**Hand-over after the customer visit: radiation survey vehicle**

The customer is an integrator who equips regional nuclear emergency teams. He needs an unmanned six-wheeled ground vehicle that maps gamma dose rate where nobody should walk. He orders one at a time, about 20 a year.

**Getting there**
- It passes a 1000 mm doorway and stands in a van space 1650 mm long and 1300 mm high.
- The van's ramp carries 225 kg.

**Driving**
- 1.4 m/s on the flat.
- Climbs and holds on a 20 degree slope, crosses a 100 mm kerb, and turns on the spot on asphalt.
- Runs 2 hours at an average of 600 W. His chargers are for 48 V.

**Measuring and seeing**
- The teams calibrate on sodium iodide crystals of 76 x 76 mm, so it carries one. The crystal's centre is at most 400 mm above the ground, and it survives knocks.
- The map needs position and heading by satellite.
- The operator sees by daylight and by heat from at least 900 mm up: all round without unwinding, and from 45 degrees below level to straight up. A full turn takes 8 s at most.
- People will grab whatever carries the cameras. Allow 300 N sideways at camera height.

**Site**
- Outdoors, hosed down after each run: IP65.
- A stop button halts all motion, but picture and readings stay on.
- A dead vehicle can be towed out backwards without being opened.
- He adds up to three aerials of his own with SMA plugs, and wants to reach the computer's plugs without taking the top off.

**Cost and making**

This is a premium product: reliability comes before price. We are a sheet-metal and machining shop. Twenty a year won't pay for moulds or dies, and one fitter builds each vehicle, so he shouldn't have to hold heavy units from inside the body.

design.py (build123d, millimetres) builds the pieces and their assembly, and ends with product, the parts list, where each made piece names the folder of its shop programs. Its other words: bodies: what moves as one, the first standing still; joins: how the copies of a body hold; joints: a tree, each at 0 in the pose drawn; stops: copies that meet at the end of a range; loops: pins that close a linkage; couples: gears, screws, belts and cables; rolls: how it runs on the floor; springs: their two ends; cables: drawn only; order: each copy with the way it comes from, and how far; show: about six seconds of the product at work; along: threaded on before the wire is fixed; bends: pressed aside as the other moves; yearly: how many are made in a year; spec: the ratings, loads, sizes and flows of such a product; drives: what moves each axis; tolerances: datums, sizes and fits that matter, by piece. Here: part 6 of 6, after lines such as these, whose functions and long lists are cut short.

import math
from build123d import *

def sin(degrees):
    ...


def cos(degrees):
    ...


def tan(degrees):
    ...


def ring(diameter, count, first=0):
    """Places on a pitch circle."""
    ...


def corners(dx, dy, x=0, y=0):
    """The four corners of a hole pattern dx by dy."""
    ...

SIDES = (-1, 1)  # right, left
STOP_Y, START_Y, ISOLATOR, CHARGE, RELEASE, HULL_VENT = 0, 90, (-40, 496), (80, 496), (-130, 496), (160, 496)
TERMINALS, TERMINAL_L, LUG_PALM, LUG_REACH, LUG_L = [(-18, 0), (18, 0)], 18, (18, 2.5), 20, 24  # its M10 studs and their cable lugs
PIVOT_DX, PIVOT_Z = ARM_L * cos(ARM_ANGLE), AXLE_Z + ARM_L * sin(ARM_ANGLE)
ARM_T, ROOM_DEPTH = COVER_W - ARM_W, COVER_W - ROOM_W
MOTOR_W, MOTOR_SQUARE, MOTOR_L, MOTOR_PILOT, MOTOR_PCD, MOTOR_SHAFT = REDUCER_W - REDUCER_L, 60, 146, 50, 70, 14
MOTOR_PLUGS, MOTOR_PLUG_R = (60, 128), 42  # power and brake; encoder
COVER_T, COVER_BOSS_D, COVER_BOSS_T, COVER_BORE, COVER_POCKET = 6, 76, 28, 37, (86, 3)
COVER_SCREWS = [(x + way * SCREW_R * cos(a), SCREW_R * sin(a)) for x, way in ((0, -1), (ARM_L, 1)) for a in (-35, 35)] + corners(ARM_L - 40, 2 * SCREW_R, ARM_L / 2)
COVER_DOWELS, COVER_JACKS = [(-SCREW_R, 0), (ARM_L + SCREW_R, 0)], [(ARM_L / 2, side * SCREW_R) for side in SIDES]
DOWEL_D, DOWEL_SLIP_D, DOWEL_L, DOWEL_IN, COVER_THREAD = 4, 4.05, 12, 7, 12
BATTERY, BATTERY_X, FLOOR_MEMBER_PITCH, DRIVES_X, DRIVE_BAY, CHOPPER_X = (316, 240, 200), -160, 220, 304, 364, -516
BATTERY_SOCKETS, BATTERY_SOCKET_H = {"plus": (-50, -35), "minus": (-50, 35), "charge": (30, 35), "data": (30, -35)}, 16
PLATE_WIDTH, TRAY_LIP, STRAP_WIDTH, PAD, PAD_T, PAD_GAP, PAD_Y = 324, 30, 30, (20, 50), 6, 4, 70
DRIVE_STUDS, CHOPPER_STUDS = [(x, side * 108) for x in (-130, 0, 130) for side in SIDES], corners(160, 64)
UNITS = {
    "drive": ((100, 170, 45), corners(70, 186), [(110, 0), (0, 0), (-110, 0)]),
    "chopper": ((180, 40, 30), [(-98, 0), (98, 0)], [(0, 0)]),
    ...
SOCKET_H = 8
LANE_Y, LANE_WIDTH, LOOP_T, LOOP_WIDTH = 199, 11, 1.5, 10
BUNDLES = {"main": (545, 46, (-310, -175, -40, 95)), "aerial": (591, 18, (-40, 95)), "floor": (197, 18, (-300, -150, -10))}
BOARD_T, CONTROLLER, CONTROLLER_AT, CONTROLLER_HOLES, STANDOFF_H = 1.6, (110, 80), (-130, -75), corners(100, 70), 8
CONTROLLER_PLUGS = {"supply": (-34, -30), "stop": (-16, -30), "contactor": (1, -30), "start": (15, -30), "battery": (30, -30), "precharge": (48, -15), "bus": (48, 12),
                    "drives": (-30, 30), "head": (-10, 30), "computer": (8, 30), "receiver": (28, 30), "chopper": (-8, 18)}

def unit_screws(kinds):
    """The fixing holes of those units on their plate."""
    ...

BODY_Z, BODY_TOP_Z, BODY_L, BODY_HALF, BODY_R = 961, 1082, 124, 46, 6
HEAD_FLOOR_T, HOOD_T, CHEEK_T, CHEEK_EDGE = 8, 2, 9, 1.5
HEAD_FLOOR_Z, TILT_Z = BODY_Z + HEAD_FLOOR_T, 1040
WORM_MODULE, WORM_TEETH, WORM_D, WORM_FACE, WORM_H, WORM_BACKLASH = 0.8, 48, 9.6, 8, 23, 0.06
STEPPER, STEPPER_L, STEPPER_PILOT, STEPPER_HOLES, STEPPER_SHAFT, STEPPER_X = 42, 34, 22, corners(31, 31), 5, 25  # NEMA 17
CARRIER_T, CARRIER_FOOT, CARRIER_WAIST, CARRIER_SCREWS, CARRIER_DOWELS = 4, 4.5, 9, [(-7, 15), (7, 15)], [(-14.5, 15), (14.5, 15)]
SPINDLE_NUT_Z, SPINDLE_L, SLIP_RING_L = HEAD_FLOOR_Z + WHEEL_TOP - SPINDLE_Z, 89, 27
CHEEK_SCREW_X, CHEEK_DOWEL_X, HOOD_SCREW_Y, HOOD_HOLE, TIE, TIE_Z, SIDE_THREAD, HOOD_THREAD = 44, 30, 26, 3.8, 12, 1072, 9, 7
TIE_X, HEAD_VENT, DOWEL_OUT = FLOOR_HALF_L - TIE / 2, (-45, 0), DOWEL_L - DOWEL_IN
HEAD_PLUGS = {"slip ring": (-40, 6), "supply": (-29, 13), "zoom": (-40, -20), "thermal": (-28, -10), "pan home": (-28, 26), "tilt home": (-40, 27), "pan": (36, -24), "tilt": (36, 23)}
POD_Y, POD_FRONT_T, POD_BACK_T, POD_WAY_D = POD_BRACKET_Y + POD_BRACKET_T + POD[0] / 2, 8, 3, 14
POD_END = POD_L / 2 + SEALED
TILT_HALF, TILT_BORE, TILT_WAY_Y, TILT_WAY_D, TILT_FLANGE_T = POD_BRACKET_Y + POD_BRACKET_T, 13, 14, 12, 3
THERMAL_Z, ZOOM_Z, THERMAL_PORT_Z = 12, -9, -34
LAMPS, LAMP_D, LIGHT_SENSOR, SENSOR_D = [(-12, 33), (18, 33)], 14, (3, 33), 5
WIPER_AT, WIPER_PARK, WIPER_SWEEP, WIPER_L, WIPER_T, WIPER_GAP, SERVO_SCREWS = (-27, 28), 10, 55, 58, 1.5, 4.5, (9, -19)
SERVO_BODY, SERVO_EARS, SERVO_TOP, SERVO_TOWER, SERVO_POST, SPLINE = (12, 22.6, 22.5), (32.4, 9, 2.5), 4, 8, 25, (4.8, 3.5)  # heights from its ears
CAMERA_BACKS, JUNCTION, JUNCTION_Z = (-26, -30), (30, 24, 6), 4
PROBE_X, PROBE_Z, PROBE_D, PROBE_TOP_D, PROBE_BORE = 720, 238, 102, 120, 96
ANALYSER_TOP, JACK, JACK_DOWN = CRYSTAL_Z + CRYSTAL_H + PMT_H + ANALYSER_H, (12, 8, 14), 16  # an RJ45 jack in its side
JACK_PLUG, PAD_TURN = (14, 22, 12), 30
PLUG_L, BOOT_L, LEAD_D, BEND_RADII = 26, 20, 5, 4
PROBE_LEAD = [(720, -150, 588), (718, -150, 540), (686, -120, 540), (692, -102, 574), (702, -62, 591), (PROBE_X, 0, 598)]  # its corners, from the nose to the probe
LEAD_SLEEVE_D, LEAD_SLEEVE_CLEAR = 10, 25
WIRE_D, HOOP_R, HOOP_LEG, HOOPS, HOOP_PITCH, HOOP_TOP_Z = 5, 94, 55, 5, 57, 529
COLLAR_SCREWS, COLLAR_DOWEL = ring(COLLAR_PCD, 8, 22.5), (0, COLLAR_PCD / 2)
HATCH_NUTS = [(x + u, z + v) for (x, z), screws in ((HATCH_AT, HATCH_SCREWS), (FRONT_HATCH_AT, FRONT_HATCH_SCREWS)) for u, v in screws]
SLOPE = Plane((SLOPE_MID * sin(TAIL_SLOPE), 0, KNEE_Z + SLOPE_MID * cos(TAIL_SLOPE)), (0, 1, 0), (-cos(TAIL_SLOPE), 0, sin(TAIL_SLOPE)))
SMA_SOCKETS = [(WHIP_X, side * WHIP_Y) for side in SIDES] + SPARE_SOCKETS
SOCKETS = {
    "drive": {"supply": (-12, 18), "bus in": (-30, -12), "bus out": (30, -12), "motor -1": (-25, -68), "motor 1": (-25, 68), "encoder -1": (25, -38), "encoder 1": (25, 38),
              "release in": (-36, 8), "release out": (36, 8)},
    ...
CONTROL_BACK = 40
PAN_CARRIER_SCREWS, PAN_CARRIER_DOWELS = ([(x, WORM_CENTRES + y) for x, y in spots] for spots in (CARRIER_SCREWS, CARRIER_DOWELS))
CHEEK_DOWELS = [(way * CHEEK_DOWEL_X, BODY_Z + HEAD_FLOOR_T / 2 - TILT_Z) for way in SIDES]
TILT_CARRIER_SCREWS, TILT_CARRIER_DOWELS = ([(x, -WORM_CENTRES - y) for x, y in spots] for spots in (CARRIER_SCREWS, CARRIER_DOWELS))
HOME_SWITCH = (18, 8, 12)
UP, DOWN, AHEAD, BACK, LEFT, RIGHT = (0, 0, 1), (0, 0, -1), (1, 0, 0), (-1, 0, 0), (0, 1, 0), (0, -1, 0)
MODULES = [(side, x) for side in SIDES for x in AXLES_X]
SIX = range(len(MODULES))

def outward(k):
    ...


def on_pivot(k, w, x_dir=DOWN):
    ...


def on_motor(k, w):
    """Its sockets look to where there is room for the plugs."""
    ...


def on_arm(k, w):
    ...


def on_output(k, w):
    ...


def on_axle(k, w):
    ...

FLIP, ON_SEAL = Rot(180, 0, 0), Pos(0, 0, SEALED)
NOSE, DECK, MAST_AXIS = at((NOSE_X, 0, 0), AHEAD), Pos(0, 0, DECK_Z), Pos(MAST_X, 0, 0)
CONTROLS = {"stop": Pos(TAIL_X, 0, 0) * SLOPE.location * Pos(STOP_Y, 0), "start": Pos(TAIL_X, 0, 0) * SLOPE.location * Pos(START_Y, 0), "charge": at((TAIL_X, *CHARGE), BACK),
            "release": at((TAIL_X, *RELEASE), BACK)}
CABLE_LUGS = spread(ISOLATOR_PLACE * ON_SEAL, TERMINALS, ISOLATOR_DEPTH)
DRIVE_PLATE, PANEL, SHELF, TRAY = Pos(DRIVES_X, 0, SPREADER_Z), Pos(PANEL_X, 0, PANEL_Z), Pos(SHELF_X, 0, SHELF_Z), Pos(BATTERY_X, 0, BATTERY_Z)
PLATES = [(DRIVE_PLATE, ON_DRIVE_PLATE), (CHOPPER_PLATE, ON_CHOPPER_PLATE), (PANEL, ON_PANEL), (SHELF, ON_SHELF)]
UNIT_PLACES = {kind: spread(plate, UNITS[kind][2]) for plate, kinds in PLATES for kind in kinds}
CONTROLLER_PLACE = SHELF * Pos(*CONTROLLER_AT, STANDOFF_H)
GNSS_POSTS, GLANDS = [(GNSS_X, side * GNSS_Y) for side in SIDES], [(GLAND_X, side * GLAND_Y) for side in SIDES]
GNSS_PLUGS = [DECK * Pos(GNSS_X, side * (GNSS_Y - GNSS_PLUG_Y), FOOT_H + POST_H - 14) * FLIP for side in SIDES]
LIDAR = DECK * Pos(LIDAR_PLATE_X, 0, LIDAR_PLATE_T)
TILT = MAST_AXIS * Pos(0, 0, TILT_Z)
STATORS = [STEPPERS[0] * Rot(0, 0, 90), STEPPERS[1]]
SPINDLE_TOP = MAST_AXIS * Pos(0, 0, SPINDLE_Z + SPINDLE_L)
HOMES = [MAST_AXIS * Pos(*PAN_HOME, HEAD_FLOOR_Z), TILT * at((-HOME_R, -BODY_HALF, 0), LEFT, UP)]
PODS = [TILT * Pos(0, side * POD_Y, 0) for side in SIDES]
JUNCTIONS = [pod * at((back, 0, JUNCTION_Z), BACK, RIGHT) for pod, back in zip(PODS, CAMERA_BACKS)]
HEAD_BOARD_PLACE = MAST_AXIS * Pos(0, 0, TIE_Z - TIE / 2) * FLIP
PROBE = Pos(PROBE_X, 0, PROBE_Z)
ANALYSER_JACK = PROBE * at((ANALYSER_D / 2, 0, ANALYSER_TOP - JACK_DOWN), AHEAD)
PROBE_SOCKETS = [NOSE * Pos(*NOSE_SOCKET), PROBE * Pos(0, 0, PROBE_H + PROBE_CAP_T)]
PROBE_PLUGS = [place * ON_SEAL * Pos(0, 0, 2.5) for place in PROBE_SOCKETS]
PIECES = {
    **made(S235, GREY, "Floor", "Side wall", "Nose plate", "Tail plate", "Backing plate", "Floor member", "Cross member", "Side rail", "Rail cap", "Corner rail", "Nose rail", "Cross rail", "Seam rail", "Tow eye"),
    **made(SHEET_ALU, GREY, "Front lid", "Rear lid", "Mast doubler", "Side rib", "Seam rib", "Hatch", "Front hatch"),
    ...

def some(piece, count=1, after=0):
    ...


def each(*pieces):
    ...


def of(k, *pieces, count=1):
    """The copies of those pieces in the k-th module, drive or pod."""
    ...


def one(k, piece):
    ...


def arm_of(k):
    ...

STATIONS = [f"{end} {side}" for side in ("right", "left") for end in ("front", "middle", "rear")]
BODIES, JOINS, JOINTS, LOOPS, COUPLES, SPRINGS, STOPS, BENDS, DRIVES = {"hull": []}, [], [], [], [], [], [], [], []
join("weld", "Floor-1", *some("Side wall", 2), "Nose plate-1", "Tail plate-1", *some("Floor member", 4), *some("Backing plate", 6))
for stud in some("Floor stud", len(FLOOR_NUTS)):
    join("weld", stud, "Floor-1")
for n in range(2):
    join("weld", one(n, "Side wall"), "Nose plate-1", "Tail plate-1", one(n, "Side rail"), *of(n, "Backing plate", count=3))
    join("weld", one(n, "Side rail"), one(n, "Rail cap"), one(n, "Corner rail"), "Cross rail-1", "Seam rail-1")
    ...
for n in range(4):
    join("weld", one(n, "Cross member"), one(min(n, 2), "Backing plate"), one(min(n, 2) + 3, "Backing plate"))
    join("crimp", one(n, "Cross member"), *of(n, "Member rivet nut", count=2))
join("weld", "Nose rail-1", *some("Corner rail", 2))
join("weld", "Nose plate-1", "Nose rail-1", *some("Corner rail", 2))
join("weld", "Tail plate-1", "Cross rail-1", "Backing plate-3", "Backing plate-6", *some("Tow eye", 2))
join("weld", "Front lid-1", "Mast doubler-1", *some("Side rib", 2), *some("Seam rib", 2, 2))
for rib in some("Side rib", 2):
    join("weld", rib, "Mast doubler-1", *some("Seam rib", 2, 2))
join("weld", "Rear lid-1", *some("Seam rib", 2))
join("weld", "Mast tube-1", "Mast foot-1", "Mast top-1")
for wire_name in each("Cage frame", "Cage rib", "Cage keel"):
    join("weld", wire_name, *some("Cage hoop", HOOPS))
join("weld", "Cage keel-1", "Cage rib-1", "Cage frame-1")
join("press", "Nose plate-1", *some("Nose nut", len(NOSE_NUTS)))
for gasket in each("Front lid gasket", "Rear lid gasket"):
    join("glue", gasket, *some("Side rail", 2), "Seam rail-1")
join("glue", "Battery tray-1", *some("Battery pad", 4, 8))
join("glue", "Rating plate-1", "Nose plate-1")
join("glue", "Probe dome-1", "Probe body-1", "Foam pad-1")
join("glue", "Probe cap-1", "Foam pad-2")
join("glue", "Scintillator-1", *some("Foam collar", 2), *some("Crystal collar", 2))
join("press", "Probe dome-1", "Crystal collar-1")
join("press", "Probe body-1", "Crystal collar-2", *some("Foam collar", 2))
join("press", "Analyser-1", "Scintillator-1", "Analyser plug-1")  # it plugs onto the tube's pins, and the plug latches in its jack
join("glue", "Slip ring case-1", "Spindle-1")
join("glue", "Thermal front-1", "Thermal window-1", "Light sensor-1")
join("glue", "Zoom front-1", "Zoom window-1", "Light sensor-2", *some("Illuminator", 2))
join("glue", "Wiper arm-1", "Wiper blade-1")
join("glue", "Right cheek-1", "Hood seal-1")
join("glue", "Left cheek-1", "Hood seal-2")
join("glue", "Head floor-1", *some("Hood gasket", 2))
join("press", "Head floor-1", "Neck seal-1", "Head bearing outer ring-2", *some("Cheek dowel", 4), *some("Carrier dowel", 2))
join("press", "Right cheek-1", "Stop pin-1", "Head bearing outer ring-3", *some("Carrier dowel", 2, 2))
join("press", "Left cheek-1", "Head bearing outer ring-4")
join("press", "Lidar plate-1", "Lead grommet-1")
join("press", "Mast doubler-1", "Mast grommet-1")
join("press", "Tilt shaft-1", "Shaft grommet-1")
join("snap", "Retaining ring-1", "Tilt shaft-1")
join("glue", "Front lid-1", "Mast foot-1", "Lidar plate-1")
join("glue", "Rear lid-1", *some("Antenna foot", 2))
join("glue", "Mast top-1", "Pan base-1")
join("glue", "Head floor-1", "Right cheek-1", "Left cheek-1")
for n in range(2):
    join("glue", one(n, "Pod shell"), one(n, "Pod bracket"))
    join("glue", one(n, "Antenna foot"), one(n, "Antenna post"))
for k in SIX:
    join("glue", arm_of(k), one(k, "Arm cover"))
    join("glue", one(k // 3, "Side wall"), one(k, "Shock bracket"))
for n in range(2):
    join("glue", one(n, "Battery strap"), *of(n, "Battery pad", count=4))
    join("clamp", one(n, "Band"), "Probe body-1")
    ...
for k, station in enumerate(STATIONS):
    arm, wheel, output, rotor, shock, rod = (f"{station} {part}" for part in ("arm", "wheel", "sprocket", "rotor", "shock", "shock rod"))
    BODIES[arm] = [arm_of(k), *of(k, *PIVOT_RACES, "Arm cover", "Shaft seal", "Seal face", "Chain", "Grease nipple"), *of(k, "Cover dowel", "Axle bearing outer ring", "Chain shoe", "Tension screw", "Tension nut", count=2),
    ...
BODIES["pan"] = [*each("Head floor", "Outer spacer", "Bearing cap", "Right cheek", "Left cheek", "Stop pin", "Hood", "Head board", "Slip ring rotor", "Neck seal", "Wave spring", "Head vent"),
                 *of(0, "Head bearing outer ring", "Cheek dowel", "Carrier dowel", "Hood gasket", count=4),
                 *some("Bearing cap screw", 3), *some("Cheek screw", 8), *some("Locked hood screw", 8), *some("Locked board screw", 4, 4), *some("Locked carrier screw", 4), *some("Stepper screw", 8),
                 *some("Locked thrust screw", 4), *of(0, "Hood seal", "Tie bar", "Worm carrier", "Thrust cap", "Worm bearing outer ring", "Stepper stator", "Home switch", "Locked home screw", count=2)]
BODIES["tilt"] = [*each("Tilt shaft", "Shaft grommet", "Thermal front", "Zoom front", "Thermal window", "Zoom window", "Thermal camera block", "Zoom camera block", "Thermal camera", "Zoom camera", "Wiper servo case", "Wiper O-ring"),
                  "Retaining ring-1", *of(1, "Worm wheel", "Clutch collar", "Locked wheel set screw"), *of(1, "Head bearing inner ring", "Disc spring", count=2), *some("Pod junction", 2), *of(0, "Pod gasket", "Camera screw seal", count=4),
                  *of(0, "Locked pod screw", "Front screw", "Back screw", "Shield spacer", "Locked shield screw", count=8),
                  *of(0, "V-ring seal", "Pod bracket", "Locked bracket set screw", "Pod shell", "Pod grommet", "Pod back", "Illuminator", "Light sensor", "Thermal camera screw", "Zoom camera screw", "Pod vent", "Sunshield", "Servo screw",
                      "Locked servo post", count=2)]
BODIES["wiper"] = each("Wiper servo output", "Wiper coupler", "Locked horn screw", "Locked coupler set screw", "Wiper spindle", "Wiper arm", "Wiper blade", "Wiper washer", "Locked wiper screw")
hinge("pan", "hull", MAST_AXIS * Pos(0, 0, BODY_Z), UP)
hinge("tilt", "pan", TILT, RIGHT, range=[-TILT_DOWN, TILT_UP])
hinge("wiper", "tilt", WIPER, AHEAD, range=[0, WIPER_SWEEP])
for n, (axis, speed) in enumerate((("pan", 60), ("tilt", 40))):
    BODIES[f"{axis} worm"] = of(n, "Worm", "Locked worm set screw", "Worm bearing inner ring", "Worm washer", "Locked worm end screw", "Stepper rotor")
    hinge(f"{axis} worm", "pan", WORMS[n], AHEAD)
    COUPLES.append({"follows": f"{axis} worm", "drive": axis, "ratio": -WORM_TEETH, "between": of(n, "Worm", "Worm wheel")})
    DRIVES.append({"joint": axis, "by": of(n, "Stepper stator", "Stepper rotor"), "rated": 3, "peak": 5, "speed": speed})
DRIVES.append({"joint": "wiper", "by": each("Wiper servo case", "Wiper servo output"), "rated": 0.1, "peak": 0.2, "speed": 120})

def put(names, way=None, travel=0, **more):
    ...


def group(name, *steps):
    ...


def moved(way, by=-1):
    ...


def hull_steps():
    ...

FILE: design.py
def module_steps(k):
    """Each bearing is pressed on the bench by its tight ring. Then everything goes on from outside the hull."""
    out, inward = outward(k), moved(outward(k))
    radial = lambda frame: list((frame * Pos(1, 0, 0)).position - frame.position)
    across = lambda side: radial(on_arm(k, 0) * Rot(0, 0, 90 * side))
    rings = lambda n, bearing: of(n, f"{bearing} bearing inner ring", f"{bearing} bearing outer ring")
    return [
        group(f"arm {k}", put(arm_of(k)), put(rings(k, "Large pivot"), inward, 20), put(rings(k, "Small pivot"), out, 50), put(of(k, "Cover dowel", count=2), out, 20), put(of(k, "Chain shoe", count=2), out, 40),
              *[put(one(2 * k + n, piece), across(side), 50) for n, side in enumerate(SIDES) for piece in ("Tension screw", "Tension nut")], put(one(k, "Grease nipple"), across(MODULES[k][0]), 30)),
        group(f"gearmotor {k}", put(of(k, "Reducer case", "Reducer output", "Reducer input")), put(of(k, "Motor stator", "Motor rotor"), inward, 40), put(of(k, "Locked motor screw", count=4), inward, 160),
              put(one(k, "Hub clamp screw"), radial(on_pivot(k, 0) * Rot(0, 0, 90)), 55), put(one(k, "Drive key"), radial(on_output(k, 0)), 50)),
        group(f"axle {k}", put(one(k, "Axle")), put(rings(2 * k, "Axle"), inward, 25), put(one(k, "Axle key"), radial(on_axle(k, 0)), 40), put(one(k, "Wheel sprocket"), out, 130), put(rings(2 * k + 1, "Axle"), out, 100),
              put(one(k, "Wear sleeve"), out, 90)),
        group(f"cover {k}", put(one(k, "Arm cover")), put(one(k, "Shaft seal"), inward, 35), put(one(k, "Seal face"), out, 10)),
        group(f"hub {k}", put(one(k, "Hub")), put(of(k, "Locked wheel stud", count=4), inward, 70), put(one(k, "Hub seal"), inward, 15)),
        group(f"pivot {k}", put(one(k, "Pivot tube")), put(of(k, "Collar O-ring", "Collar dowel"), inward, 20), put(f"@gearmotor {k}", inward, 120), put(one(k, "Locked keeper screw"), DOWN, 30)),
        put(f"@pivot {k}", out, 420), put(of(k, "Locked collar screw", count=len(COLLAR_SCREWS)), out, 230), put(one(k, "Pivot O-ring"), out, 220), put(f"@arm {k}", out, 220), put(one(k, "Retainer"), out, 150),
        put(of(k, "Locked reducer screw", count=4), out, 170), put(f"@axle {k}", out, 200), put(one(k, "Drive sprocket"), out, 150), put(one(k, "Chain"), in_place="wound"),
        put(one(k, "Sprocket washer"), out, 120), put(one(k, "Locked sprocket screw"), out, 140), put(f"@cover {k}", out, 110), put(of(k, "Locked cover screw", count=len(COVER_SCREWS)), out, 120),
        put(one(k, "Hub key"), path=[moved(radial(on_axle(k, 0)), 10), moved(out, 80)]), put(f"@hub {k}", out, 80), put(one(k, "Hub washer"), out, 20), put(one(k, "Locked hub screw"), out, 40),
        put(one(k, "Shock bracket"), out, 220), put(of(k, "Locked bracket screw", count=4), out, 220),
        put(of(k, "Shock body", "Shock rod", "Shock spring", "Bump buffer", "Rebound buffer"), path=[moved(out, 2), [-60, 0, 0], moved(out, 200)]),
        *[put(of(k, piece, count=2), out, 200) for piece in ("Eye sleeve", "Shock washer", "Locked shock bolt")],
    ]


def inside_steps():
    slope, from_deck = list(SLOPE.z_dir), [moved(AHEAD, 120), moved(UP, 200)]
    drives, chopper, panel, shelf = (len(unit_screws(kinds)) for _, kinds in PLATES)
    return [
        put(some("Control seal", 2), slope, 30), put([*some("Control seal", 2, 2), "Gland seal-1"], BACK, 20), put("Gland seal-2", AHEAD, 20),
        put(each("Stop button", "Start button"), slope, 90), put(each("Charge socket", "Brake release socket", "Hull vent"), BACK, 60),
        put(some("Control nut", 2), path=[moved(slope, -45), moved(AHEAD, 60), moved(UP, 130)]), put([*some("Control nut", 2, 2), "Gland nut-1"], AHEAD, 45), put("Probe socket-1", AHEAD, 30), put("Gland nut-2", path=[moved(BACK, 60), moved(UP, 90)]),
        *[put(name, path=from_deck) for name in each("Isolator seal", "Isolator")], put(some("Locked isolator screw", 4), BACK, 50), *[put(some(piece, 2), path=from_deck) for piece in ("Cable lug", "Terminal nut")],
        group("drives", put("Drive plate-1"), put(some("Servo drive", 3), UP, 20), put(some("Locked unit screw", drives), UP, 70)),
        group("chopper", put("Chopper plate-1"), put("Brake chopper-1", UP, 20), put(some("Locked unit screw", chopper, drives), UP, 50)),
        group("panel", put("Power panel-1"), put(each("Converter 24 V", "Live fuse box", "Main fuse", "Contactor", "Precharge resistor", "Precharge relay", "Distribution block"), UP, 20),
              put(some("Locked unit screw", panel, drives + chopper), UP, 80)),
        group("shelf", put("Shelf-1"), put([*each("Computer", "Ethernet hub", "Radio", "GNSS receiver", "Remote receiver", "Converter 12 V", "Fuse box 12 V"), *some("Standoff", 4)], UP, 20),
              put(some("Locked unit screw", shelf, drives + chopper + panel), UP, 80), put("Controller board-1", UP, 70), put(some("Locked board screw", 4), UP, 70)),
        *[group(f"strap {n}", put(one(n, "Battery strap")), put(of(n, "Battery pad", count=4), AHEAD, 30)) for n in range(2)],
        group("tray", put("Battery tray-1"), put(some("Battery pad", 4, 8), UP, 30)),
        put("@drives", UP, 500), put("@chopper", path=[moved(UP, 40), moved(AHEAD, BATTERY_X - CHOPPER_X), moved(UP, 480)]),
        *[step for piece in ("Floor washer", "Floor nut") for step in (put(some(piece, len(DRIVE_STUDS)), UP, 500),
                                                                       put(some(piece, len(CHOPPER_STUDS), len(DRIVE_STUDS)), path=[moved(UP, 60), moved(AHEAD, BATTERY_X - CHOPPER_X), moved(UP, 450)]))],
        put("@panel", path=[[0, 0, 5], [60, 0, 0], [0, 0, 280]]), put(some("Locked plate screw", 4), UP, 280),
        put("@tray", UP, 500), put("Battery-1", UP, 500), put(["@strap 0", "@strap 1"], UP, 500), put(some("Locked strap screw", 4), UP, 500),
        put(some("Rubber mount", 4), UP, 280), put("@shelf", UP, 280), put(some("Locked shelf screw", 4), UP, 260),
    ]

def head_steps():
    rings = lambda n: of(n, "Head bearing inner ring", "Head bearing outer ring")
    steps = []
    for n, (to_wheel, camera) in enumerate(((RIGHT, "Thermal"), (UP, "Zoom"))):
        out = (0, SIDES[n], 0)
        steps += [
            group(f"stepper {n}", put(of(n, "Stepper stator", "Stepper rotor")), put(one(n, "Worm"), BACK, 25), put(one(n, "Locked worm set screw"), to_wheel, 30)),
            group(f"worm drive {n}", put(one(n, "Worm carrier")), put(of(n, "Worm bearing inner ring", "Worm bearing outer ring"), AHEAD, 55), put(one(n, "Thrust cap"), (UP, LEFT)[n], 45),
                  put(of(n, "Locked thrust screw", count=2), BACK, 20), put(f"@stepper {n}", AHEAD, 60), put(of(n, "Stepper screw", count=4), BACK, 60), put(one(n, "Worm washer"), BACK, 10),
                  put(one(n, "Locked worm end screw"), BACK, 20)),
            group(f"front {n}", put(f"{camera} front-1"), put([f"{camera} window-1", one(n, "Light sensor"), *some("Illuminator", 2 * n)], AHEAD, 20),
                  *[put(some("Locked servo post", 2), BACK, 15), put("@wiper drive", BACK, 45), put(some("Servo screw", 2), BACK, 35), put("@wiper", AHEAD, 10),
                    put("Wiper washer-1", AHEAD, 10), put("Locked wiper screw-1", AHEAD, 15)] * n),
            group(f"pod {n}", put(one(n, "Pod shell")), put(one(n, "Pod grommet"), moved(out), 10), put(one(n, "Pod bracket"), moved(out), 20), put(of(n, "Locked pod screw", count=4), moved(out), 30), put(f"{camera} camera block-1", AHEAD, 130),
                  put(f"{camera} camera-1", AHEAD, 130), put(one(n, "Pod junction"), BACK, 60), put(of(n, "Camera screw seal", count=2), DOWN, 10), put(some(f"{camera} camera screw", 2), DOWN, 60),
                  put(one(2 * n + 1, "Pod gasket"), AHEAD, 10), put(f"@front {n}", AHEAD, 55), put(of(n, "Front screw", count=4), AHEAD, 35), put(one(2 * n, "Pod gasket"), BACK, 10),
                  put(one(n, "Pod back"), BACK, 20), put(of(n, "Back screw", count=4), BACK, 25), put(one(n, "Pod vent"), out, 15), put(of(n, "Shield spacer", count=4), UP, 15),
                  put(one(n, "Sunshield"), UP, 50), put(of(n, "Locked shield screw", count=4), UP, 25)),
        ]
    return [
        group("wiper", put("Wiper arm-1"), put("Wiper blade-1", BACK, 10)),
        group("wiper drive", put(each("Wiper servo case", "Wiper servo output")), put("Wiper coupler-1", AHEAD, 10), put("Locked horn screw-1", AHEAD, 20), put("Wiper spindle-1", AHEAD, 15),
              put("Locked coupler set screw-1", (0, cos(WIPER_PARK), sin(WIPER_PARK)), 15), put("Wiper O-ring-1", AHEAD, 20)),
        *steps,
        group("neck", put("Head floor-1"), put(rings(1), DOWN, 45), put(each("Inner spacer", "Outer spacer"), DOWN, 40), put("Wave spring-1", DOWN, 15), put(rings(0), DOWN, 15), put("Bearing cap-1", DOWN, 10),
              put(some("Bearing cap screw", 3), DOWN, 15), put(each("Neck seal", "Head vent"), DOWN, 45),
              *[step for n, side in enumerate(SIDES) for step in (put(of(n, "Cheek dowel", count=2), (0, side, 0), 15), put(one(n, "Hood gasket"), (side, 0, 0), 10))]),
        *[group(f"tie {n}", put(one(n, "Tie bar")), put(one(n + 2, "Hood gasket"), (side, 0, 0), 10)) for n, side in enumerate(SIDES)],
        group("bridge", put("Head board-1"), put(["@tie 0", "@tie 1"], UP, 10), put(some("Locked board screw", 4, 4), DOWN, 25)),
        group("tilt shaft", put("Tilt shaft-1"), put("Shaft grommet-1", DOWN, 10), *[put(name, RIGHT, 60) for name in ("Worm wheel-2", "Disc spring-4", "Disc spring-3", "Clutch collar-2", "Retaining ring-1")],
              put("Locked wheel set screw-2", BACK, 15)),
        group("right cheek", put("Right cheek-1"), put("Hood seal-1", LEFT, 10), put(rings(2), LEFT, 15), put("Stop pin-1", RIGHT, 15), put("Home switch-2", LEFT, 15), put("Locked home screw-2", LEFT, 30), put("@tilt shaft", LEFT, 45),
              put("@worm drive 1", DOWN, 100), put(some("Carrier dowel", 2, 2), LEFT, 130), put(some("Locked carrier screw", 2, 2), LEFT, 130)),
        group("left cheek", put("Left cheek-1"), put("Hood seal-2", RIGHT, 10), put(rings(3), RIGHT, 15)),
        # The pods go on while the head is open: their leads are drawn through the shaft and plugged into the board from the back
        group("head", put("Pan base-1"), put("Spindle-1", DOWN, 100), put(some("Spindle screw", 4), DOWN, 20), put("@neck", UP, 90), put("Upper spacer-1", UP, 45), put("Clutch collar-1", UP, 45),
              *[put(name, UP, 45) for name in ("Disc spring-1", "Disc spring-2", "Worm wheel-1", "Locked spindle nut-1")], put("Locked nut set screw-1", AHEAD, 60), put("Locked wheel set screw-1", RIGHT, 60), put("Home switch-1", RIGHT, 50),
              put("Locked home screw-1", UP, 60), put(each("Slip ring case", "Slip ring rotor"), UP, 30), put("@worm drive 0", LEFT, 70), put(some("Carrier dowel", 2), UP, 60), put(some("Locked carrier screw", 2), UP, 60),
              put("@right cheek", RIGHT, 150), put(some("Cheek screw", 2), RIGHT, 35), put("@bridge", UP, 45), put(some("Cheek screw", 2, 2), RIGHT, 35), put("@left cheek", LEFT, 35), put(some("Cheek screw", 4, 4), LEFT, 35),
              *[step for n, side in enumerate(SIDES) for step in (put(one(n, "V-ring seal"), (0, side, 0), 20), put(f"@pod {n}", (0, side, 0), 25), put(one(n, "Locked bracket set screw"), DOWN, 130))],
              put("Hood-1", UP, 140), put(some("Locked hood screw", 4), BACK, 50), put(some("Locked hood screw", 4, 4), AHEAD, 50)),
    ]


def deck_steps():
    return [
        group("mast", put("Mast foot-1"), put("Mast tube-1", UP, 20), put("Mast top-1", UP, 20)),
        group("lidar", put("Lidar plate-1"), put("Lidar-1", UP, 20), put(some("Lidar screw", 4), UP, 55), put(some("Cap post", 2), UP, 55), put("Rain cap-1", UP, 20), put(some("Locked post screw", 2), DOWN, 70)),
        group("front lid", put("Front lid-1"), put("Mast doubler-1", DOWN, 30), put(some("Side rib", 2), DOWN, 40), put(some("Seam rib", 2, 2), DOWN, 40), put("@mast", UP, 20), put(some("Mast screw", 4), UP, 40),
              put([*some("Mast nut", 4), "Mast grommet-1"], DOWN, 45), put("@lidar", UP, 20),
              put([*some("Locked lidar plate screw", 2), "Lead grommet-1"], DOWN, 35), put("@head", UP, 40),
              *[put(of(n, "Head nut", count=2), path=[moved(UP, 9), moved(AHEAD, 40 * side)]) for n, side in enumerate(SIDES)], put(some("Head screw", 4), DOWN, 30)),
        group("rear lid", put("Rear lid-1"), put(some("Seam rib", 2), DOWN, 30), put(some("Gland seal", 2, 3), UP, 10), put([*some("Gland", 2), *some("SMA socket", 5), *some("Antenna foot", 2)], UP, 20), put(some("Antenna post", 2), UP, 20),
              put([*some("Gland nut", 2, 2), *some("SMA nut", 5), *some("Antenna washer", 2)], DOWN, 45), put(some("Locked antenna screw", 2), DOWN, 45),
              *[put(of(n, "GNSS antenna", "Antenna boot"), UP, 200) for n in range(2)], put([*some("Whip antenna", 2), *some("SMA cap", 3)], UP, 200)),
        put(each("Front lid gasket", "Rear lid gasket"), UP, 20), put(some("Gasket limiter", 8), UP, 20), put("@front lid", UP, 60), put("@rear lid", UP, 460), put(some("Locked lid screw", 8), UP, 470),
        *[step for n, side in enumerate(SIDES) for step in (put(of(n, "Hatch gasket", "Front hatch gasket"), (0, side, 0), 230), put(of(n, "Hatch", "Front hatch"), (0, side, 0), 230), put(of(n, "Locked hatch screw", count=len(HATCH_NUTS)), (0, side, 0), 230))],
    ]


def nose_steps():
    return [
        group("crystal", put("Scintillator-1"), put("Crystal collar-2", DOWN, 90), put("Crystal collar-1", DOWN, 40), put("Foam collar-1", UP, 100), put("Foam collar-2", UP, 50), put("Analyser-1", UP, 30),
              put("Analyser plug-1", AHEAD, 35)),
        group("probe cap", put("Probe cap-1"), put("Probe O-ring-1", DOWN, 15), put("Foam pad-2", DOWN, 10), put("Gland seal-3", UP, 10), put("Probe socket-2", UP, 20)),
        group("probe", put("Probe dome-1"), put("Probe body-1", UP, 25), put("Foam pad-1", UP, 260), put("@crystal", UP, 260), put("@probe cap", UP, 25), put(some("Probe screw", 4), UP, 30)),
        group("cage", put("Cage frame-1"), put(some("Cage hoop", HOOPS), AHEAD, 20), put("Cage rib-1", DOWN, 330), put("Cage keel-1", AHEAD, 5)),
        put("Rating plate-1", AHEAD, 30), put(some("Saddle", 2), AHEAD, 30), put(some("Locked saddle screw", 4), AHEAD, 70), put(some("Band", 2), AHEAD, 30), put("@cage", AHEAD, 150),
        put(some("Locked cage screw", 6), AHEAD, 180), put("@probe", UP, 500), put(some("Locked band screw", 4), AHEAD, 130), put(of(0, "Probe plug", "Probe plug boot"), AHEAD, 180),
        put(of(1, "Probe plug", "Probe plug boot"), UP, 160),
    ]


ORDER = [
    *hull_steps(),
    *[step for k in SIX for step in module_steps(k)],
    *inside_steps(),
    *head_steps(),
    *deck_steps(),
    *nose_steps(),
    *[step for k in SIX for step in (put(of(k, "Rim", "Tyre"), outward(k), 100), put(of(k, "Wheel nut", count=4), outward(k), 50))],
]


# 48 V, 160 A from the battery through a 150 A fuse and isolator, 25 mm2: 66 A rated and 132 A peak for the wheels, and 5 A for the converters.
# Always live: 25 mm2 from the contactor's input to a fuse box of its own, and from there 1.5 mm2 to the 24 V converter (10 A), the 12 V converter (5 A) and the precharge relay (5 A).
# Switched: the contactor's output and battery minus are the distribution block's two poles. It feeds the three drives (44 A peak each, 2 x 6 mm2, 50 A), the chopper (30 A) and the bus sense (1 A).
# Precharge: the relay puts 10 ohm across the contactor. The controller reads the bus, closes the contactor at 90 % and opens the relay; after a second it gives up.
# Braking: charging ends at 95 %, which leaves room for 13 minutes of a 15 degree descent. The chopper takes the rest; when its thermostat opens, the controller slows to a third of full speed.
# 24 V, converter (15 A, so that it clears every fuse) to controller board (6.3 A). Behind the stop button, on fast fuses: both coils 0.4 A (1 A), six brakes 1.8 A (2.5 A), the head 2.2 A (3 A).
# So the stop button takes the battery off the wheel drives, drops the brakes, and stops pan, tilt and wiper; cameras, probe, computer and radio stay on.
# 12 V 10 A, converter to the fuse box beside it: computer 2.5 A (4 A), hub with probe 1.2 A (2 A), radio 0.7 A (2 A), cameras 0.8 A (2 A); the head board fuses the pods again, 0.75 and 0.5 A.
# Slip ring: four ways for each camera's own link to the hub, two for CAN, two each for 24 V and 12 V, four for their return.
# Wheel motor and brake: its axle's drive, 4 x 1.5 + 2 x 0.5 mm2, 11 A rated and 22 A peak. Encoder and Hall sensors: the same drive, 7 screened pairs.
# Drives: CAN and brake feed from the controller board. 24 V from outside, at the release socket on the tail, frees the brakes of a dead vehicle through the drives' release inputs.
# Start button, remote receiver, battery data, chopper thermostat: controller board. Lidar and GNSS receiver: the computer's ports. Computer, probe, radio and both cameras: the hub's five ports.
# Pan and tilt steppers (two bridges each, 1.5 A), home switches, wiper servo, illuminators and light sensors: head board, on CAN. Nothing has a fan.
WIDEST_BEND, DRIVE_LANE_Z, BOW = 32, 264, 150
RED, ORANGE, BLUE, PLAIN, SIGNAL = "#c0281e rubber", "#e07818 rubber", "#1f5fc4 rubber", "black rubber", "#8a8d92 rubber"
CABLES, STACKED = [], {}


def run(d, points, body="hull"):
    """Straight runs between those points, with bends of four diameters, or over three on the thickest leads."""
    points = [Vector(p) for p in points]
    ways = [(b - a).normalized() for a, b in zip(points, points[1:])]
    through = [(points[0], ways[0])]
    for corner, a, b in zip(points[1:], ways, ways[1:]):
        reach = min(BEND_RADII * d, WIDEST_BEND) * tan(a.get_angle(b) / 2)
        through += [(corner - a * reach, a), (corner + b * reach, b)]
    return [[body, list(point), list(way)] for point, way in [*through, (points[-1], ways[-1])]]


def cable(d, finish, *points, body="hull"):
    CABLES.append({"d": d, "finish": finish, "through": run(d, points, body)})


def spot(place, *local):
    return (place * Pos(*local)).position


def port(kind, name, n=0):
    return spot(UNIT_PLACES[kind][n], *SOCKETS[kind][name], UNITS[kind][0][2] + SOCKET_H)


def cell(name):
    return spot(TRAY, *BATTERY_SOCKETS[name], BATTERY[2] + BATTERY_SOCKET_H)


def controller(name):
    return spot(CONTROLLER_PLACE, *CONTROLLER_PLUGS[name], BOARD_T)


def head(name):
    return spot(HEAD_BOARD_PLACE, *HEAD_PLUGS[name], BOARD_T)


def at_height(point, z):
    return (point.X, point.Y, z)


def arch(a, b, z, lane=None):
    """From a to the height z, across (along a side wall, if a lane is given), and on to b."""
    return [a, at_height(a, z), *([(a.X, lane, z), (b.X, lane, z)] if lane else []), at_height(b, z), b]


def next_in(bundle, side, d):
    """The height of the next lead in a bundle on that wall; they are laid from the top down."""
    middle, room, _ = BUNDLES[bundle]
    above = STACKED.get((bundle, side), 1)
    STACKED[bundle, side] = above + d + 0.2
    return middle + room / 2 - above - d / 2


def by_wall(d, finish, a, b, side):
    cable(d, finish, *arch(a, b, next_in("main", side, d), side * LANE_Y))


def down_to_drive(a, z, side, b, low):
    """From above a, along the wall at the height z, down it, and under the shelf to b."""
    y = side * LANE_Y
    return [at_height(a, z), (a.X, y, z), (b.X, y, z), (b.X, y, low), at_height(b, low), b]


def from_tail(name):
    return spot(CONTROLS[name] * ON_SEAL, 0, 0, -CONTROL_BACK)


cable(10, RED, *arch(cell("plus"), port("fuse", "in"), 480))
cable(10, PLAIN, *arch(cell("minus"), port("block", "minus"), 480))
for end, lug in zip((port("fuse", "out"), port("contactor", "in")), CABLE_LUGS):
    cable(10, RED, end, at_height(end, ISOLATOR[1] + LUG_REACH), spot(lug, 0, LUG_REACH, LUG_L))
cable(10, RED, *arch(port("contactor", "out"), port("block", "plus"), 504))
cable(10, RED, *arch(port("contactor", "live"), port("live", "plus"), 518))
cable(5, PLAIN, *arch(port("block", "return"), port("live", "minus"), 458))
cable(2.5, RED, *arch(port("live", "relay"), port("relay", "in"), 466))
cable(2.5, RED, *arch(port("relay", "out"), port("resistor", "in"), 446))
cable(2.5, RED, *arch(port("resistor", "out"), port("block", "precharge"), 450))
cable(5, RED, *arch(port("live", "24 V"), port("24 V", "in"), 484))
cable(6, RED, *arch(port("block", "chopper"), port("chopper", "bus"), 462))
cable(6, RED, from_tail("charge"), from_tail("charge") + Vector(220, 0, 0), at_height(cell("charge"), CHARGE[1]), cell("charge"))
by_wall(5, RED, port("live", "12 V"), port("12 V", "in"), 1)
cable(5, RED, *arch(port("12 V", "out"), port("branches", "in"), 474))
for kind, z in (("computer", 494), ("switch", 468), ("radio", 490)):
    cable(4, RED, *arch(port("branches", kind), port(kind, "supply"), z))
for n in range(3):
    a = port("block", f"drive {n}")
    cable(9, RED, a, *down_to_drive(a, next_in("main", 1, 9), 1, port("drive", "supply", n), DRIVE_LANE_Z + 14))
FLOOR_LANES = {(name, side): next_in("floor", side, d) for side in SIDES for name, d in (("motor", 7), ("encoder", 5))}
for k, (side, x) in enumerate(MODULES):
    for name, d, finish, z, apart in (("motor", 7, ORANGE, MOTOR_PLUGS[0], 0), ("encoder", 5, SIGNAL, MOTOR_PLUGS[1], 12)):
        a, clear, b = spot(on_motor(k, MOTOR_W), MOTOR_PLUG_R, 0, -z), spot(on_motor(k, MOTOR_W), MOTOR_PLUG_R + 36 + apart, 0, -z), port("drive", f"{name} {side}", k % 3)
        lane, low = side * LANE_Y, FLOOR_LANES[name, side]
        if x < 0:
            cable(d, finish, a, clear, at_height(clear, low), (clear.X, lane, low), (b.X, lane, low), (b.X, lane, DRIVE_LANE_Z), at_height(b, DRIVE_LANE_Z), b)
        else:
            cable(d, finish, a, *[clear] * (name == "motor"), at_height(b, PIVOT_Z), b)
for n in range(2):
    cable(5, SIGNAL, *arch(port("drive", "bus out", n + 1), port("drive", "bus in", n), DRIVE_LANE_Z - 10))
    cable(4, RED, *arch(port("drive", "release out", n + 1), port("drive", "release in", n), DRIVE_LANE_Z - 10))
a, b = controller("drives"), port("drive", "bus in", 2)
cable(5, SIGNAL, a, at_height(a, 456), (a.X + 8, -PLATE_WIDTH / 2 - 10, 456), (a.X + 8, -PLATE_WIDTH / 2 - 10, 330), at_height(b, 330), b)
for name, aside in (("start", 70), ("stop", 40)):
    a, b, z = from_tail(name), controller(name), next_in("main", -1, 4)
    bend = a - SLOPE.z_dir * 12
    cable(4, SIGNAL, a, bend, (bend.X + aside, bend.Y, z), (bend.X + aside, -LANE_Y, z), (b.X, -LANE_Y, z), at_height(b, z), b)
by_wall(3, SIGNAL, port("block", "sense"), controller("bus"), -1)
by_wall(3, SIGNAL, port("relay", "coil"), controller("precharge"), -1)
by_wall(4, SIGNAL, port("contactor", "coil"), controller("contactor"), -1)
by_wall(4, SIGNAL, cell("data"), controller("battery"), -1)
by_wall(5, RED, port("24 V", "out"), controller("supply"), -1)
by_wall(3, SIGNAL, port("chopper", "thermostat"), controller("chopper"), -1)
a, b = from_tail("release"), from_tail("release") + Vector(36, 0, 0)
cable(4, RED, a, b, *down_to_drive(b, next_in("main", -1, 4), -1, port("drive", "release in", 2), DRIVE_LANE_Z + 52))
cable(4, SIGNAL, *arch(controller("computer"), port("computer", "can"), 504))
cable(3, SIGNAL, *arch(controller("receiver"), port("receiver", "port"), 456))
cable(4, SIGNAL, *arch(port("gnss", "port"), port("computer", "gnss"), 500))
cable(5, BLUE, *arch(port("computer", "net"), port("switch", "computer"), 504))
cable(5, BLUE, *arch(port("radio", "net"), port("switch", "radio"), 476))
a, b = spot(PROBE_SOCKETS[0] * ON_SEAL, 0, 0, -10), port("switch", "probe")
cable(5, BLUE, a, a - Vector(70, 0, 0), at_height(b, a.Z), b)
cable(LEAD_D, PLAIN, spot(PROBE_PLUGS[0], 0, 0, PLUG_L + BOOT_L), *PROBE_LEAD, spot(PROBE_PLUGS[1], 0, 0, PLUG_L + BOOT_L))
# A braided sleeve guards the probe's lead where it arches over the cage
low, *over, high = (Vector(corner) for corner in PROBE_LEAD[2:])
cable(LEAD_SLEEVE_D, BLUE, low + (over[0] - low).normalized() * LEAD_SLEEVE_CLEAR, *over, high + (over[-1] - high).normalized() * LEAD_SLEEVE_CLEAR)
# Every lead from a lid takes a bow across the hull, so that the lid lifts by 250 before anything is unplugged
cable(4, SIGNAL, *arch(spot(LIDAR, 0, 0, 0), port("computer", "lidar"), 572, BOW))
for n, side in enumerate(SIDES):
    plug, gland = spot(GNSS_PLUGS[n], 0, 0, BOOT_L), spot(DECK, *GLANDS[n], 35)
    for d, above, a, b in ((5, [plug, plug - Vector(0, 0, 12)], gland, port("gnss", f"aerial {-side}")), (3, [], spot(DECK, *SMA_SOCKETS[n], -9), port(("radio", "receiver")[n], "aerial"))):
        z, y = next_in("aerial", -side, d), -side * LANE_Y
        cable(d, PLAIN, *above, a, at_height(a, z + 12 * n), (a.X + 40 * side, y, z), (b.X, y, z), at_height(b, z), b)
feed, cameras, thermal, zoom = (spot(SPINDLE_TOP, *place, -SLIP_RING_L) for place in ring(5.8, 4, 45))
cable(4, SIGNAL, *arch(controller("head"), feed, 576, BOW))
cable(4, BLUE, *arch(port("switch", "thermal"), thermal, 573, -BOW))
cable(4, BLUE, *arch(port("switch", "zoom"), zoom, 580, -BOW))
cable(4, RED, *arch(port("branches", "cameras"), cameras, 522, -BOW))
# The analyser's flat lead hangs in a loop beside it, and passes over its top to the socket in the cap
a, b = spot(ANALYSER_JACK, 0, -JACK_PLUG[1] / 2, JACK_PLUG[2] / 2), spot(PROBE_SOCKETS[1] * ON_SEAL, 0, 0, -10)
low, high, beside = a.Z - 32, PROBE_Z + ANALYSER_TOP + 1.2, spot(PROBE * Rot(0, 0, PAD_TURN), 40, 0, 0)
cable(1.3, BLUE, a, at_height(a, low), at_height(beside, low), at_height(beside, high), at_height(b, high), b)

a, b = (spot(SPINDLE_TOP, 0, y, 6) for y in (-1.2, 1.2))
cable(2.4, SIGNAL, *arch(a, head("slip ring"), 1022), body="pan")
cable(2.4, RED, b, at_height(b, 1022), spot(MAST_AXIS, -34, 1.2, 1022), spot(MAST_AXIS, -34, 1.2, 1042), at_height(head("supply"), 1050), head("supply"), body="pan")
for name, stator in zip(("pan", "tilt"), STATORS):
    a = spot(stator, STEPPER / 2 + 3, 0, 8 - STEPPER_L)
    cable(3, SIGNAL, a, at_height(head(name), a.Z), head(name), body="pan")
a, b = spot(HOMES[0], -HOME_SWITCH[0] / 2, 0, 6), head("pan home")
beside = b - Vector(7, 0, 0)
cable(2, SIGNAL, a, at_height(beside, a.Z), at_height(beside, TILT_Z - 4), at_height(b, TILT_Z + 8), b, body="pan")
a, b = spot(HOMES[1], 0, -HOME_SWITCH[1] / 2, 8), head("tilt home")
cable(2, SIGNAL, a, at_height(b, a.Z), b, body="pan")
# A pod's lead ends in JST GH plugs of five ways at most, 7.5 x 4.2, which pass both grommets and the shaft one after the other
for side, name, junction in zip(SIDES, ("thermal", "zoom"), JUNCTIONS):
    a, way, end = head(name), (1.8 * side, TILT_WAY_Y - 1.5 * side), spot(junction, 0, -JUNCTION_Z, JUNCTION[2])
    beside, behind = spot(TILT, way[0], side * (POD_Y - 25), 0), end - Vector(16, 0, 0)
    in_shaft = run(3, [spot(TILT, *way, -14), spot(TILT, *way, 0), beside, (behind.X, beside.Y, TILT_Z), behind, end], "tilt")
    CABLES.append({"d": 3, "finish": SIGNAL, "through": [*run(3, [a, at_height(a, TILT_Z - 18)], "pan"), *in_shaft]})
for (y, z), back, foot in ((LAMPS[0], 6, -6), (LAMPS[1], 6, 12), (LIGHT_SENSOR, 2, 3), (WIPER_AT, SERVO_POST + SERVO_BODY[2] - SERVO_TOP, -12)):
    a = spot(JUNCTIONS[1], -foot, JUNCTION[1] / 2, 2)
    cable(1.5, SIGNAL, a, at_height(a, TILT_Z + z), spot(PODS[1], POD_END - back, y, z), body="tilt")
a = spot(JUNCTIONS[0], JUNCTION[0] / 2, 0, 2)
cable(1.5, SIGNAL, a, a - Vector(0, 11, 0), spot(PODS[0], 35, -26, -12), spot(PODS[0], 55, 0, THERMAL_PORT_Z), spot(PODS[0], POD_END - 2, 0, THERMAL_PORT_Z), body="tilt")


def reamed(spots, z):
    return [{"at": [x, y, z], "size": "H7", "position": 0.03} for x, y in spots]


product = {
    "name": "Six-wheeled radiation survey vehicle (outdoor ground robot)",
    "yearly": 20,
    "pieces": PIECES,
    "bodies": BODIES,
    "joins": JOINS,
    "joints": JOINTS,
    "loops": LOOPS,
    "couples": COUPLES,
    "springs": SPRINGS,
    "stops": STOPS,
    "bends": BENDS,
    "drives": DRIVES,
    "rolls": {"along": AHEAD, "wheels": [[f"{station} wheel", one(k, "Tyre")] for k, station in enumerate(STATIONS)]},
    "tolerances": {
        **{name: {"features": reamed(COVER_DOWELS, ARM_T - DOWEL_IN / 2)} for name in ("Right arm", "Left arm")},
        "Arm cover": {"features": reamed(COVER_DOWELS, COVER_T / 2)},
        "Worm carrier": {"features": reamed(CARRIER_DOWELS, CARRIER_FOOT / 2 - WORM_H)},
        "Head floor": {"features": reamed(PAN_CARRIER_DOWELS, HEAD_FLOOR_T - DOWEL_OUT / 2) + reamed(corners(2 * CHEEK_DOWEL_X, 2 * BODY_HALF - DOWEL_IN), HEAD_FLOOR_T / 2)},
        "Right cheek": {"features": reamed(CHEEK_DOWELS + TILT_CARRIER_DOWELS, DOWEL_OUT / 2)},
        "Left cheek": {"features": reamed(CHEEK_DOWELS, DOWEL_OUT / 2)},
    },
    "cables": CABLES,
    "order": ORDER,
    "show": [
        {"move": {"roll": 900}, "seconds": 1.6},
        {"move": {"pan": -100, "tilt": -30}, "seconds": 1.2},
        {"move": {"pan": 100, "tilt": 45}, "seconds": 1.6},
        {"move": {"pan": 0, "tilt": 0, "wiper": WIPER_SWEEP}, "seconds": 1},
        {"move": {"wiper": 0, "roll": 0}, "seconds": 1.4},
    ],
    "spec": {"grams": 201000, "volts": 48, "watts": 600, "run_hours": 2, "ip": 65, "use": "vehicle, outdoor"},
}
